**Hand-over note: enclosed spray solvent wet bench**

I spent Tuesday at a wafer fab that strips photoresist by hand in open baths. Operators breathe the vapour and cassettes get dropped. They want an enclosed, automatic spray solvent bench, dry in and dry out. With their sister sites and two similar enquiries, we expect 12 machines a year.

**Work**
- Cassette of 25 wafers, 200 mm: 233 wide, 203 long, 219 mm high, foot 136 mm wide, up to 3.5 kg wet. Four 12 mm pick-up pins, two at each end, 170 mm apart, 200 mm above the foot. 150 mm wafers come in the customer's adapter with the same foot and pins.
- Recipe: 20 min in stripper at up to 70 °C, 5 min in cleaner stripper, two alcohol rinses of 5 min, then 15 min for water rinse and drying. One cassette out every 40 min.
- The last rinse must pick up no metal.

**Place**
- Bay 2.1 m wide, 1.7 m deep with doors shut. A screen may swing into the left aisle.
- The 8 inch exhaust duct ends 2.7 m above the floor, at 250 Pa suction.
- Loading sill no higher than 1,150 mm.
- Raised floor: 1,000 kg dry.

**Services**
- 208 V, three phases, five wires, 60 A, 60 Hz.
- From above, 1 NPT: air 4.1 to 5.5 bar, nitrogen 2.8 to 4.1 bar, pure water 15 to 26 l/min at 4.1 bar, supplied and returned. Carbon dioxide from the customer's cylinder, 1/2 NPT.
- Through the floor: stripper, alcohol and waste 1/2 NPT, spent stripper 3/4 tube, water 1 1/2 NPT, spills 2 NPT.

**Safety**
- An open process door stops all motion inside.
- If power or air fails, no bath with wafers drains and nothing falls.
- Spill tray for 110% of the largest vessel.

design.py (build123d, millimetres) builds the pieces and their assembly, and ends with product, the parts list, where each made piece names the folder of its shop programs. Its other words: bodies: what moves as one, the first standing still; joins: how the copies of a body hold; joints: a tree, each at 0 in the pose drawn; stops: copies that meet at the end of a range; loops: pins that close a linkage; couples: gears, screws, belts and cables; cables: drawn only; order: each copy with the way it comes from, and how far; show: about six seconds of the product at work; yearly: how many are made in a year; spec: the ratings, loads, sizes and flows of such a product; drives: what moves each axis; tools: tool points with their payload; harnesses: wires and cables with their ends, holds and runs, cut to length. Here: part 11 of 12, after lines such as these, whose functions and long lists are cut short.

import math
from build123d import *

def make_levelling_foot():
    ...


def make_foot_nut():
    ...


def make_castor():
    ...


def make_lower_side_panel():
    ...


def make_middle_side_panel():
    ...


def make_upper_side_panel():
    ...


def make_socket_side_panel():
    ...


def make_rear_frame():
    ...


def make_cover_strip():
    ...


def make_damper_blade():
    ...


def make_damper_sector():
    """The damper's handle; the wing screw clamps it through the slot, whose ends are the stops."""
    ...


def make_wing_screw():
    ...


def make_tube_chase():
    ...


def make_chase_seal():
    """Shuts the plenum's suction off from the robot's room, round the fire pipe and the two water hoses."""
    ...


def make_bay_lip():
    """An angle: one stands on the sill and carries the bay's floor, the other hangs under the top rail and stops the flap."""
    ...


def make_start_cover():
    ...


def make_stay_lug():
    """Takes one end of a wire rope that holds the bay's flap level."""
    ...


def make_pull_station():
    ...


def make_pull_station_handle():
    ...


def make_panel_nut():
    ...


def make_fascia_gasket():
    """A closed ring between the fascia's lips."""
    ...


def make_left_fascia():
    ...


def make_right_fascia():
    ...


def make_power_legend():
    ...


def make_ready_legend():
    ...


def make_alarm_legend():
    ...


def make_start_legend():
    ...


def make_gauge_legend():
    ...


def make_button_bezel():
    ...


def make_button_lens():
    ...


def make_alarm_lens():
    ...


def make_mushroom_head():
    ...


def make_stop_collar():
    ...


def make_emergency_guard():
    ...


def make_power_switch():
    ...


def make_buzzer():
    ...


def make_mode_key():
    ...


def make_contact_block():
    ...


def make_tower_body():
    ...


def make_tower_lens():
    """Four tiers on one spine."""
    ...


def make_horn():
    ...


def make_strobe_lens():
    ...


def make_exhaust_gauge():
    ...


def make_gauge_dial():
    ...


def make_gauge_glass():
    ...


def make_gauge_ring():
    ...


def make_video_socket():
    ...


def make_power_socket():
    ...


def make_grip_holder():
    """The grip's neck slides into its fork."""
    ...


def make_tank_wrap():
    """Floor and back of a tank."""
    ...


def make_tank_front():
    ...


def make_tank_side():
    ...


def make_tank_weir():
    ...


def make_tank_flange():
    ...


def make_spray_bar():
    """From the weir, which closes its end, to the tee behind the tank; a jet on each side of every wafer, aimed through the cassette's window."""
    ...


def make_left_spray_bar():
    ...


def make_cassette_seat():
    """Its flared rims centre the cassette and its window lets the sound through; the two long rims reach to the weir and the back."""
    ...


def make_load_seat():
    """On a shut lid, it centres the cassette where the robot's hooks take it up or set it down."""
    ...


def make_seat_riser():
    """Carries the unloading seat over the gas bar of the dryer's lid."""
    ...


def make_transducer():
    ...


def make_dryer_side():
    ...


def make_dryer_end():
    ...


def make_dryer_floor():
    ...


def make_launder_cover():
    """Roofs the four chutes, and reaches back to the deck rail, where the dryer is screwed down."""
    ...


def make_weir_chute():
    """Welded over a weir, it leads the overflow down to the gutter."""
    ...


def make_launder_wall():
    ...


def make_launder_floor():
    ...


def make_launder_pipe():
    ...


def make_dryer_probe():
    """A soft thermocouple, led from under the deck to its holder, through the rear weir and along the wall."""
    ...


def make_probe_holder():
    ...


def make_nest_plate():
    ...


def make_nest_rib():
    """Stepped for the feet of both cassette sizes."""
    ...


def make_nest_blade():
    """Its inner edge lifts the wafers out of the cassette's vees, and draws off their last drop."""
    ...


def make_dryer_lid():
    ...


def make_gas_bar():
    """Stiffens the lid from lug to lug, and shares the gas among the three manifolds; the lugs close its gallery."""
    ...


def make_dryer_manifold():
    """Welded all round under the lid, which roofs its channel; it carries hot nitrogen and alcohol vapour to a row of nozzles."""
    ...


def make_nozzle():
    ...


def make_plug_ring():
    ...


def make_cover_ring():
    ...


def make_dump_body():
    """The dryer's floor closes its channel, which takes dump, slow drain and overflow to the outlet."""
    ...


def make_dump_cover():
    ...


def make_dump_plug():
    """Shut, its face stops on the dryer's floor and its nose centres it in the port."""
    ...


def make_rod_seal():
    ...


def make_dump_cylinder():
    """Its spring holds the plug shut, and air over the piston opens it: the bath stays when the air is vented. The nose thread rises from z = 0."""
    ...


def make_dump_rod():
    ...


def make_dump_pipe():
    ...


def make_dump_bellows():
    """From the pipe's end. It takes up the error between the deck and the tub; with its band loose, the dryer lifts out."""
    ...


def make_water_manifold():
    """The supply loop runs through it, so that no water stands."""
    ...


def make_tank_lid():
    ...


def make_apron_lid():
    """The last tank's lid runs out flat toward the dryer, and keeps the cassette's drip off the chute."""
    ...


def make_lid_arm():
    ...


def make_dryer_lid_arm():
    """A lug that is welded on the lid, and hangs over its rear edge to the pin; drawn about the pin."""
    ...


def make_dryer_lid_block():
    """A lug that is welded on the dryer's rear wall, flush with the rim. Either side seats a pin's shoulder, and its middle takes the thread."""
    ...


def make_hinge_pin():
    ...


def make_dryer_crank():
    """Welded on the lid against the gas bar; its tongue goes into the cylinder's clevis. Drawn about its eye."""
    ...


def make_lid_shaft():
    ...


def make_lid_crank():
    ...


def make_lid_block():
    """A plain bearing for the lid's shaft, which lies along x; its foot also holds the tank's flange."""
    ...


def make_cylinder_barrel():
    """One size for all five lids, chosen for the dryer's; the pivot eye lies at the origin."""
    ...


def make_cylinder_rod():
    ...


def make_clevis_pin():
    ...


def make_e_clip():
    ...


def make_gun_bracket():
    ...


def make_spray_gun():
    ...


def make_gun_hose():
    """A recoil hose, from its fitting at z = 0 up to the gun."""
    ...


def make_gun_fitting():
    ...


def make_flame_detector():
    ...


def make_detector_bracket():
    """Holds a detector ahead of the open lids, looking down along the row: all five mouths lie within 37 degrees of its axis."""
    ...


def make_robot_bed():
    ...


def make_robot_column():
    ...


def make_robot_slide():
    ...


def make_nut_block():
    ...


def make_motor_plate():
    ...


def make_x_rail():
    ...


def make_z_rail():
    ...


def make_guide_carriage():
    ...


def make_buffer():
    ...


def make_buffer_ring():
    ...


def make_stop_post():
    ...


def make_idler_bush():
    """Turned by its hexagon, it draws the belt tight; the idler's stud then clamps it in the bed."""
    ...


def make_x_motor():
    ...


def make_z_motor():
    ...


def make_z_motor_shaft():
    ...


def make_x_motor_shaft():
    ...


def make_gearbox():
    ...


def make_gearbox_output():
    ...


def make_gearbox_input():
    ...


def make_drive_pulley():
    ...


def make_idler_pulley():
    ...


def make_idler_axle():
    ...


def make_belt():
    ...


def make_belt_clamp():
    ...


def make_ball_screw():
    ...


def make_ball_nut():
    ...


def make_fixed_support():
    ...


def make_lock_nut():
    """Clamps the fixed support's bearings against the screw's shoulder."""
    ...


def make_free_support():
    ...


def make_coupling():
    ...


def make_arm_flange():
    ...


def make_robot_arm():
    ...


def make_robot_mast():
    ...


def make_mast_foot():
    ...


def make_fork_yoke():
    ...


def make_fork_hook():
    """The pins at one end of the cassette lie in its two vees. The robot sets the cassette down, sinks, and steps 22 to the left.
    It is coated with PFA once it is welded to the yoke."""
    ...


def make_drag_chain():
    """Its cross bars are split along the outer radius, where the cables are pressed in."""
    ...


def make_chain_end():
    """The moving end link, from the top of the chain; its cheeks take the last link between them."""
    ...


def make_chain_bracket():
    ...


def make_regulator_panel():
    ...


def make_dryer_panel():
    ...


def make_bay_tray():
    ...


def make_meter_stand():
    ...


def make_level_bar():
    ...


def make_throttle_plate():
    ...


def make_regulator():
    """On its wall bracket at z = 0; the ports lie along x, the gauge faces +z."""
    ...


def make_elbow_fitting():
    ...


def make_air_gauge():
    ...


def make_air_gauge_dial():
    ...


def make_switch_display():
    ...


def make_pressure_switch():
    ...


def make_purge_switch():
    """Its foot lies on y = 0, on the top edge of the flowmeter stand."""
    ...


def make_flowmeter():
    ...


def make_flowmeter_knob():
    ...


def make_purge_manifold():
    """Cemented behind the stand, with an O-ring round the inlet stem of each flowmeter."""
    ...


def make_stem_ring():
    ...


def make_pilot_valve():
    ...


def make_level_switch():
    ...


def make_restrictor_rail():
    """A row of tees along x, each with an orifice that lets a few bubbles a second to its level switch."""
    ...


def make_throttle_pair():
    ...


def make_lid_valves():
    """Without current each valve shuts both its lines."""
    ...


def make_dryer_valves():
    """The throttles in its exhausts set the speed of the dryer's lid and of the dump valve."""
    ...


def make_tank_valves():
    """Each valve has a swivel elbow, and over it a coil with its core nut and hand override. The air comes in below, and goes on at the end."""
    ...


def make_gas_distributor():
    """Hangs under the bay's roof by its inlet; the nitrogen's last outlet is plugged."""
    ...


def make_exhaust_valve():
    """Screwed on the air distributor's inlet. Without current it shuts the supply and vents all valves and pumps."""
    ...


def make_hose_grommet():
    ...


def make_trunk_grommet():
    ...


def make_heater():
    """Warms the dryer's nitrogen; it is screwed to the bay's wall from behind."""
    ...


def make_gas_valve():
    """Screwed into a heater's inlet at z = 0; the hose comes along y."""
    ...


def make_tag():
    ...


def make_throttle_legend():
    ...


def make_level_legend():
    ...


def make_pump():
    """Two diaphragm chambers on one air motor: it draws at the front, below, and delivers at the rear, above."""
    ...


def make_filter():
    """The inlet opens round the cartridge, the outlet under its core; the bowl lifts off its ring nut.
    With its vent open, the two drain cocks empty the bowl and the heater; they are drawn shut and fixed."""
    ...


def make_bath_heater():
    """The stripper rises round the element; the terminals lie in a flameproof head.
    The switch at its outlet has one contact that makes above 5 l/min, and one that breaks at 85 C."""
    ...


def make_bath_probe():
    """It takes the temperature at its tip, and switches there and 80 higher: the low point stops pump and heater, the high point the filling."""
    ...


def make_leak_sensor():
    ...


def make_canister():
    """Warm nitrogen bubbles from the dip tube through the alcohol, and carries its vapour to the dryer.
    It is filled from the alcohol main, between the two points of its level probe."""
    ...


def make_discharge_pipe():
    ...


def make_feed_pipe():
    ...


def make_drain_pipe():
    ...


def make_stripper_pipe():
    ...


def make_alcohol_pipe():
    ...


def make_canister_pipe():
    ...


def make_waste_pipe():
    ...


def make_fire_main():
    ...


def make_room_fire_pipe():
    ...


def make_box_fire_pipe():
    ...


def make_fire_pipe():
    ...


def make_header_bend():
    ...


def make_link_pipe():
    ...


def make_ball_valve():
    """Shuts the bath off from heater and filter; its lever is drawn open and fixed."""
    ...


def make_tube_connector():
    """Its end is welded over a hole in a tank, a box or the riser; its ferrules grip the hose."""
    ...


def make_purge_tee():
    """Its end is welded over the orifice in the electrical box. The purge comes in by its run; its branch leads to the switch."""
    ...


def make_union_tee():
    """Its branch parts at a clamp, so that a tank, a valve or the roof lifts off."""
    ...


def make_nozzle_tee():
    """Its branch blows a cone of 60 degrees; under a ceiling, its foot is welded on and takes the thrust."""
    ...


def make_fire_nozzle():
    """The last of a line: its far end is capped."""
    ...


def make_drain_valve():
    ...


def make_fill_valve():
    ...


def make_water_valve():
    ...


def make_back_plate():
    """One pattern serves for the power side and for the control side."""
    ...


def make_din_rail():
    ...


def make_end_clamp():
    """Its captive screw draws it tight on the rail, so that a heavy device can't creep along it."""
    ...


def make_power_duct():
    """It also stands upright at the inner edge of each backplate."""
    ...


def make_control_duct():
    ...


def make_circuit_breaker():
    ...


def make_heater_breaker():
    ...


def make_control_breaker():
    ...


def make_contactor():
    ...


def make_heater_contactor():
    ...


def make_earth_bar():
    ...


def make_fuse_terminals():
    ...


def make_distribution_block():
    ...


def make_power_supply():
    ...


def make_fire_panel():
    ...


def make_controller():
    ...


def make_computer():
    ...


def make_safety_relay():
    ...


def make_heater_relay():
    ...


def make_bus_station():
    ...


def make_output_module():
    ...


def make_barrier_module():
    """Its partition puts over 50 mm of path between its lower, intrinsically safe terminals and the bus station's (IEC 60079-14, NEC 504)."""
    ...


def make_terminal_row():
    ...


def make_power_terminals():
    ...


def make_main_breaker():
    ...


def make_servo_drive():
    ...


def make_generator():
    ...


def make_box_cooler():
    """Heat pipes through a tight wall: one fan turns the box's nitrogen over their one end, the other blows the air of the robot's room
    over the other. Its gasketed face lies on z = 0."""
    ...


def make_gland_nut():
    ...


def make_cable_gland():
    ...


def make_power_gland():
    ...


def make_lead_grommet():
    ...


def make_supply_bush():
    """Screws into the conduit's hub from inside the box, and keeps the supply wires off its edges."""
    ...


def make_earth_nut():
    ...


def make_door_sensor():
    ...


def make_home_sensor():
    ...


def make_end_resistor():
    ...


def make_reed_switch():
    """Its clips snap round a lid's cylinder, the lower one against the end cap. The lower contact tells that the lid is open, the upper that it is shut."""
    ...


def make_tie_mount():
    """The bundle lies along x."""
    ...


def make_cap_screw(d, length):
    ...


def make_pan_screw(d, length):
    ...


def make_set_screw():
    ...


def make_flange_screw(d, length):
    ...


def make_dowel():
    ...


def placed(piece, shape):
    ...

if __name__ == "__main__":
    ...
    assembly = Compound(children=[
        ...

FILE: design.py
        *placed("Damper blade", make_damper_blade()),  # Damper blade
        *placed("Damper sector", make_damper_sector()),  # Damper sector
        *placed("Wing screw", make_wing_screw()),  # Wing screw
        *placed("Tube chase", make_tube_chase()),  # Tube chase
        *placed("Chase seal", make_chase_seal()),  # Chase seal
        *placed("Bay lip", make_bay_lip()),  # Bay lip
        *placed("Stay lug", make_stay_lug()),  # Stay lug
        *placed("Rear frame", make_rear_frame()),  # Rear frame
        *placed("Cover strip", make_cover_strip()),  # Cover strip
        *placed("Lower side panel", make_lower_side_panel()),  # Lower side panel
        *placed("Middle side panel", make_middle_side_panel()),  # Middle side panel
        *placed("Socket side panel", make_socket_side_panel()),  # Socket side panel
        *placed("Grip holder", make_grip_holder()),  # Grip holder
        *placed("Upper side panel", make_upper_side_panel()),  # Upper side panel
        *placed("Castor", make_castor()),  # Castor
        *placed("Cap screw M6x12", make_cap_screw(6, 12)),  # Cap screw M6x12
        *placed("Levelling foot", make_levelling_foot()),  # Levelling foot
        *placed("Foot nut", make_foot_nut()),  # Foot nut
        *placed("Pull station", make_pull_station()),  # Pull station
        *placed("Pull station handle", make_pull_station_handle()),  # Pull station handle
        *placed("Tank wrap", make_tank_wrap()),  # Tank wrap
        *placed("Tank weir", make_tank_weir()),  # Tank weir
        *placed("Left spray bar", make_left_spray_bar()),  # Left spray bar
        *placed("Spray bar", make_spray_bar()),  # Spray bar
        *placed("Union tee", make_union_tee()),  # Union tee
        *placed("Tube connector", make_tube_connector()),  # Tube connector
        *placed("Purge tee", make_purge_tee()),  # Purge tee
        *placed("Tank front", make_tank_front()),  # Tank front
        *placed("Tank side", make_tank_side()),  # Tank side
        *placed("Tank flange", make_tank_flange()),  # Tank flange
        *placed("Ultrasonic transducer", make_transducer()),  # Ultrasonic transducer
        *placed("Cassette seat", make_cassette_seat()),  # Cassette seat
        *placed("Megasonic transducer", make_transducer()),  # Megasonic transducer
        *placed("Dump pipe", make_dump_pipe()),  # Dump pipe
        *placed("Dump bellows", make_dump_bellows()),  # Dump bellows
        *placed("Dryer floor", make_dryer_floor()),  # Dryer floor
        *placed("Dryer end", make_dryer_end()),  # Dryer end
        *placed("Dryer side", make_dryer_side()),  # Dryer side
        *placed("Launder floor", make_launder_floor()),  # Launder floor
        *placed("Launder wall", make_launder_wall()),  # Launder wall
        *placed("Weir chute", make_weir_chute()),  # Weir chute
        *placed("Launder cover", make_launder_cover()),  # Launder cover
        *placed("Dump body", make_dump_body()),  # Dump body
        *placed("Launder pipe", make_launder_pipe()),  # Launder pipe
        *placed("Nest plate", make_nest_plate()),  # Nest plate
        *placed("Nest rib", make_nest_rib()),  # Nest rib
        *placed("Nest blade", make_nest_blade()),  # Nest blade
        *placed("Probe holder", make_probe_holder()),  # Probe holder
        *placed("Dryer probe", make_dryer_probe()),  # Dryer probe
        *placed("Cylinder barrel", make_cylinder_barrel()),  # Cylinder barrel
        *placed("Cylinder rod", make_cylinder_rod()),  # Cylinder rod
        *placed("Clevis pin", make_clevis_pin()),  # Clevis pin
        *placed("E clip", make_e_clip()),  # E clip
        *placed("Reed switch", make_reed_switch()),  # Reed switch
        *placed("Lid shaft", make_lid_shaft()),  # Lid shaft
        *placed("Lid crank", make_lid_crank()),  # Lid crank
        *placed("Lid arm", make_lid_arm()),  # Lid arm
        *placed("Tank lid", make_tank_lid()),  # Tank lid
        *placed("Apron lid", make_apron_lid()),  # Apron lid
        *placed("Load seat", make_load_seat()),  # Load seat
        *placed("Seat riser", make_seat_riser()),  # Seat riser
        *placed("Lid block", make_lid_block()),  # Lid block
        *placed("Flange screw M6x30", make_flange_screw(6, 30)),  # Flange screw M6x30
        *placed("Dryer lid arm", make_dryer_lid_arm()),  # Dryer lid arm
        *placed("Hinge pin", make_hinge_pin()),  # Hinge pin
        *placed("Dryer lid", make_dryer_lid()),  # Dryer lid
        *placed("Gas bar", make_gas_bar()),  # Gas bar
        *placed("Dryer crank", make_dryer_crank()),  # Dryer crank
        *placed("Dryer manifold", make_dryer_manifold()),  # Dryer manifold
        *placed("Nozzle", make_nozzle()),  # Nozzle
        *placed("Elbow fitting", make_elbow_fitting()),  # Elbow fitting
        *placed("Dryer lid block", make_dryer_lid_block()),  # Dryer lid block
        *placed("Dump cover", make_dump_cover()),  # Dump cover
        *placed("Cover ring", make_cover_ring()),  # Cover ring
        *placed("Rod seal", make_rod_seal()),  # Rod seal
        *placed("Dump cylinder", make_dump_cylinder()),  # Dump cylinder
        *placed("Dump rod", make_dump_rod()),  # Dump rod
        *placed("Dump plug", make_dump_plug()),  # Dump plug
        *placed("Plug ring", make_plug_ring()),  # Plug ring
        *placed("Water valve", make_water_valve()),  # Water valve
        *placed("Water manifold", make_water_manifold()),  # Water manifold
        *placed("Drain valve", make_drain_valve()),  # Drain valve
        *placed("Drain pipe", make_drain_pipe()),  # Drain pipe
        *placed("Fill valve", make_fill_valve()),  # Fill valve
        *placed("Link pipe", make_link_pipe()),  # Link pipe
        *placed("Stripper pipe", make_stripper_pipe()),  # Stripper pipe
        *placed("Alcohol pipe", make_alcohol_pipe()),  # Alcohol pipe
        *placed("Bath probe", make_bath_probe()),  # Bath probe
        *placed("Leak sensor", make_leak_sensor()),  # Leak sensor
        *placed("Pump", make_pump()),  # Pump
        *placed("Feed pipe", make_feed_pipe()),  # Feed pipe
        *placed("Ball valve", make_ball_valve()),  # Ball valve
        *placed("Bath heater", make_bath_heater()),  # Bath heater
        *placed("Discharge pipe", make_discharge_pipe()),  # Discharge pipe
        *placed("Filter", make_filter()),  # Filter
        *placed("Waste pipe", make_waste_pipe()),  # Waste pipe
        *placed("Canister", make_canister()),  # Canister
        *placed("Canister pipe", make_canister_pipe()),  # Canister pipe
        *placed("Robot bed", make_robot_bed()),  # Robot bed
        *placed("Dowel", make_dowel()),  # Dowel
        *placed("X rail", make_x_rail()),  # X rail
        *placed("Cap screw M5x20", make_cap_screw(5, 20)),  # Cap screw M5x20
        *placed("Guide carriage", make_guide_carriage()),  # Guide carriage
        *placed("Stop post", make_stop_post()),  # Stop post
        *placed("Cap screw M10x30", make_cap_screw(10, 30)),  # Cap screw M10x30
        *placed("Buffer", make_buffer()),  # Buffer
        *placed("Home sensor", make_home_sensor()),  # Home sensor
        *placed("Gearbox", make_gearbox()),  # Gearbox
        *placed("Gearbox output", make_gearbox_output()),  # Gearbox output
        *placed("Gearbox input", make_gearbox_input()),  # Gearbox input
        *placed("Cap screw M5x16", make_cap_screw(5, 16)),  # Cap screw M5x16
        *placed("X motor", make_x_motor()),  # X motor
        *placed("X motor shaft", make_x_motor_shaft()),  # X motor shaft
        *placed("Drive pulley", make_drive_pulley()),  # Drive pulley
        *placed("Set screw", make_set_screw()),  # Set screw
        *placed("Idler bush", make_idler_bush()),  # Idler bush
        *placed("Idler axle", make_idler_axle()),  # Idler axle
        *placed("Idler pulley", make_idler_pulley()),  # Idler pulley
        *placed("Belt", make_belt()),  # Belt
        *placed("Belt clamp", make_belt_clamp()),  # Belt clamp
        *placed("Robot column", make_robot_column()),  # Robot column
        *placed("Z rail", make_z_rail()),  # Z rail
        *placed("Ball screw", make_ball_screw()),  # Ball screw
        *placed("Ball nut", make_ball_nut()),  # Ball nut
        *placed("Nut block", make_nut_block()),  # Nut block
        *placed("Buffer ring", make_buffer_ring()),  # Buffer ring
        *placed("Fixed support", make_fixed_support()),  # Fixed support
        *placed("Free support", make_free_support()),  # Free support
        *placed("Lock nut", make_lock_nut()),  # Lock nut
        *placed("Coupling", make_coupling()),  # Coupling
        *placed("Cap screw M4x12", make_cap_screw(4, 12)),  # Cap screw M4x12
        *placed("Cap screw M6x50", make_cap_screw(6, 50)),  # Cap screw M6x50
        *placed("Motor plate", make_motor_plate()),  # Motor plate
        *placed("Cap screw M6x25", make_cap_screw(6, 25)),  # Cap screw M6x25
        *placed("Z motor", make_z_motor()),  # Z motor
        *placed("Z motor shaft", make_z_motor_shaft()),  # Z motor shaft
        *placed("Robot slide", make_robot_slide()),  # Robot slide
        *placed("Drag chain", make_drag_chain()),  # Drag chain
        *placed("Chain end", make_chain_end()),  # Chain end
        *placed("Chain bracket", make_chain_bracket()),  # Chain bracket
        *placed("Robot arm", make_robot_arm()),  # Robot arm
        *placed("Arm flange", make_arm_flange()),  # Arm flange
        *placed("Robot mast", make_robot_mast()),  # Robot mast
        *placed("Mast foot", make_mast_foot()),  # Mast foot
        *placed("Fork yoke", make_fork_yoke()),  # Fork yoke
        *placed("Fork hook", make_fork_hook()),  # Fork hook
        *placed("Gun bracket", make_gun_bracket()),  # Gun bracket
        *placed("Gun fitting", make_gun_fitting()),  # Gun fitting
        *placed("Spray gun", make_spray_gun()),  # Spray gun
        *placed("Gun hose", make_gun_hose()),  # Gun hose
        *placed("Detector bracket", make_detector_bracket()),  # Detector bracket
        *placed("Flame detector", make_flame_detector()),  # Flame detector
        *placed("Pan screw M4x10", make_pan_screw(4, 10)),  # Pan screw M4x10
        *placed("Heater", make_heater()),  # Heater
        *placed("Gas valve", make_gas_valve()),  # Gas valve
        *placed("Tank valves", make_tank_valves()),  # Tank valves
        *placed("Gas distributor", make_gas_distributor()),  # Gas distributor
        *placed("Exhaust valve", make_exhaust_valve()),  # Exhaust valve
        *placed("Panel nut", make_panel_nut()),  # Panel nut
        *placed("Throttle legend", make_throttle_legend()),  # Throttle legend
        *placed("Tag", make_tag()),  # Tag
        *placed("Regulator panel", make_regulator_panel()),  # Regulator panel
        *placed("Dryer panel", make_dryer_panel()),  # Dryer panel
        *placed("Regulator", make_regulator()),  # Regulator
        *placed("Air gauge", make_air_gauge()),  # Air gauge
        *placed("Air gauge dial", make_air_gauge_dial()),  # Air gauge dial
        *placed("Pressure switch", make_pressure_switch()),  # Pressure switch
        *placed("Pressure display", make_switch_display()),  # Pressure display
        *placed("Throttle plate", make_throttle_plate()),  # Throttle plate
        *placed("Throttle pair", make_throttle_pair()),  # Throttle pair
        *placed("Pan screw M4x16", make_pan_screw(4, 16)),  # Pan screw M4x16
        *placed("Bay tray", make_bay_tray()),  # Bay tray
        *placed("Meter stand", make_meter_stand()),  # Meter stand
        *placed("Level bar", make_level_bar()),  # Level bar
        *placed("Level legend", make_level_legend()),  # Level legend
        *placed("Flowmeter", make_flowmeter()),  # Flowmeter
        *placed("Flowmeter knob", make_flowmeter_knob()),  # Flowmeter knob
        *placed("Purge manifold", make_purge_manifold()),  # Purge manifold
        *placed("Stem ring", make_stem_ring()),  # Stem ring
        *placed("Purge switch", make_purge_switch()),  # Purge switch
        *placed("Pilot valve", make_pilot_valve()),  # Pilot valve
        *placed("Level switch", make_level_switch()),  # Level switch
        *placed("Restrictor rail", make_restrictor_rail()),  # Restrictor rail
        *placed("Dryer valves", make_dryer_valves()),  # Dryer valves
        *placed("Lid valves", make_lid_valves()),  # Lid valves
        *placed("Hose grommet", make_hose_grommet()),  # Hose grommet
        *placed("Trunk grommet", make_trunk_grommet()),  # Trunk grommet
        *placed("Output module", make_output_module()),  # Output module
        *placed("Bus station", make_bus_station()),  # Bus station
        *placed("Barrier module", make_barrier_module()),  # Barrier module
        *placed("Room fire pipe", make_room_fire_pipe()),  # Room fire pipe
        *placed("Fire pipe", make_fire_pipe()),  # Fire pipe
        *placed("Fire main", make_fire_main()),  # Fire main
        *placed("Box fire pipe", make_box_fire_pipe()),  # Box fire pipe
        *placed("Header bend", make_header_bend()),  # Header bend
        *placed("Nozzle tee", make_nozzle_tee()),  # Nozzle tee
        *placed("Fire nozzle", make_fire_nozzle()),  # Fire nozzle
        *placed("Back plate", make_back_plate()),  # Back plate
        *placed("Din rail", make_din_rail()),  # Din rail
        *placed("Contactor", make_contactor()),  # Contactor
        *placed("Heater contactor", make_heater_contactor()),  # Heater contactor
        *placed("Earth bar", make_earth_bar()),  # Earth bar
        *placed("Fuse terminals", make_fuse_terminals()),  # Fuse terminals
        *placed("Control breaker", make_control_breaker()),  # Control breaker
        *placed("Circuit breaker", make_circuit_breaker()),  # Circuit breaker
        *placed("Heater breaker", make_heater_breaker()),  # Heater breaker
        *placed("Distribution block", make_distribution_block()),  # Distribution block
        *placed("Power terminals", make_power_terminals()),  # Power terminals
        *placed("Heater relay", make_heater_relay()),  # Heater relay
        *placed("Power duct", make_power_duct()),  # Power duct
        *placed("Main breaker", make_main_breaker()),  # Main breaker
        *placed("Servo drive", make_servo_drive()),  # Servo drive
        *placed("Ultrasonic generator", make_generator()),  # Ultrasonic generator
        *placed("Megasonic generator", make_generator()),  # Megasonic generator
        *placed("Computer", make_computer()),  # Computer
        *placed("Power supply", make_power_supply()),  # Power supply
        *placed("End clamp", make_end_clamp()),  # End clamp
        *placed("Fire panel", make_fire_panel()),  # Fire panel
        *placed("Controller", make_controller()),  # Controller
        *placed("Safety relay", make_safety_relay()),  # Safety relay
        *placed("Terminal row", make_terminal_row()),  # Terminal row
        *placed("Control duct", make_control_duct()),  # Control duct
        *placed("Supply bush", make_supply_bush()),  # Supply bush
        *placed("Earth nut", make_earth_nut()),  # Earth nut
        *placed("Door sensor", make_door_sensor()),  # Door sensor
        *placed("Lead grommet", make_lead_grommet()),  # Lead grommet
        *placed("Tie mount", make_tie_mount()),  # Tie mount
        *placed("End resistor", make_end_resistor()),  # End resistor
        *placed("Cable gland", make_cable_gland()),  # Cable gland
        *placed("Gland nut", make_gland_nut()),  # Gland nut
        *placed("Box cooler", make_box_cooler()),  # Box cooler
        *placed("Power gland", make_power_gland()),  # Power gland
        *placed("Video socket", make_video_socket()),  # Video socket
        *placed("Power socket", make_power_socket()),  # Power socket
        *placed("Fascia gasket", make_fascia_gasket()),  # Fascia gasket
        *placed("Left fascia", make_left_fascia()),  # Left fascia
        *placed("Power legend", make_power_legend()),  # Power legend
        *placed("Power switch", make_power_switch()),  # Power switch
        *placed("Contact block", make_contact_block()),  # Contact block
        *placed("Buzzer", make_buzzer()),  # Buzzer
        *placed("Mode key", make_mode_key()),  # Mode key
        *placed("Stop collar", make_stop_collar()),  # Stop collar
        *placed("Stop bezel", make_button_bezel()),  # Stop bezel
        *placed("Stop head", make_mushroom_head()),  # Stop head
        *placed("Ready legend", make_ready_legend()),  # Ready legend
        *placed("Ready bezel", make_button_bezel()),  # Ready bezel
        *placed("Ready lens", make_button_lens()),  # Ready lens
        *placed("Emergency guard", make_emergency_guard()),  # Emergency guard
        *placed("Emergency head", make_mushroom_head()),  # Emergency head
        *placed("Tower body", make_tower_body()),  # Tower body
        *placed("Tower lens", make_tower_lens()),  # Tower lens
        *placed("Right fascia", make_right_fascia()),  # Right fascia
        *placed("Alarm legend", make_alarm_legend()),  # Alarm legend
        *placed("Alarm lens", make_alarm_lens()),  # Alarm lens
        *placed("Horn", make_horn()),  # Horn
        *placed("Strobe lens", make_strobe_lens()),  # Strobe lens
        *placed("Gauge legend", make_gauge_legend()),  # Gauge legend
        *placed("Exhaust gauge", make_exhaust_gauge()),  # Exhaust gauge
        *placed("Gauge dial", make_gauge_dial()),  # Gauge dial
        *placed("Gauge glass", make_gauge_glass()),  # Gauge glass
        *placed("Gauge ring", make_gauge_ring()),  # Gauge ring
        *placed("Start cover", make_start_cover()),  # Start cover
        *placed("Start legend", make_start_legend()),  # Start legend
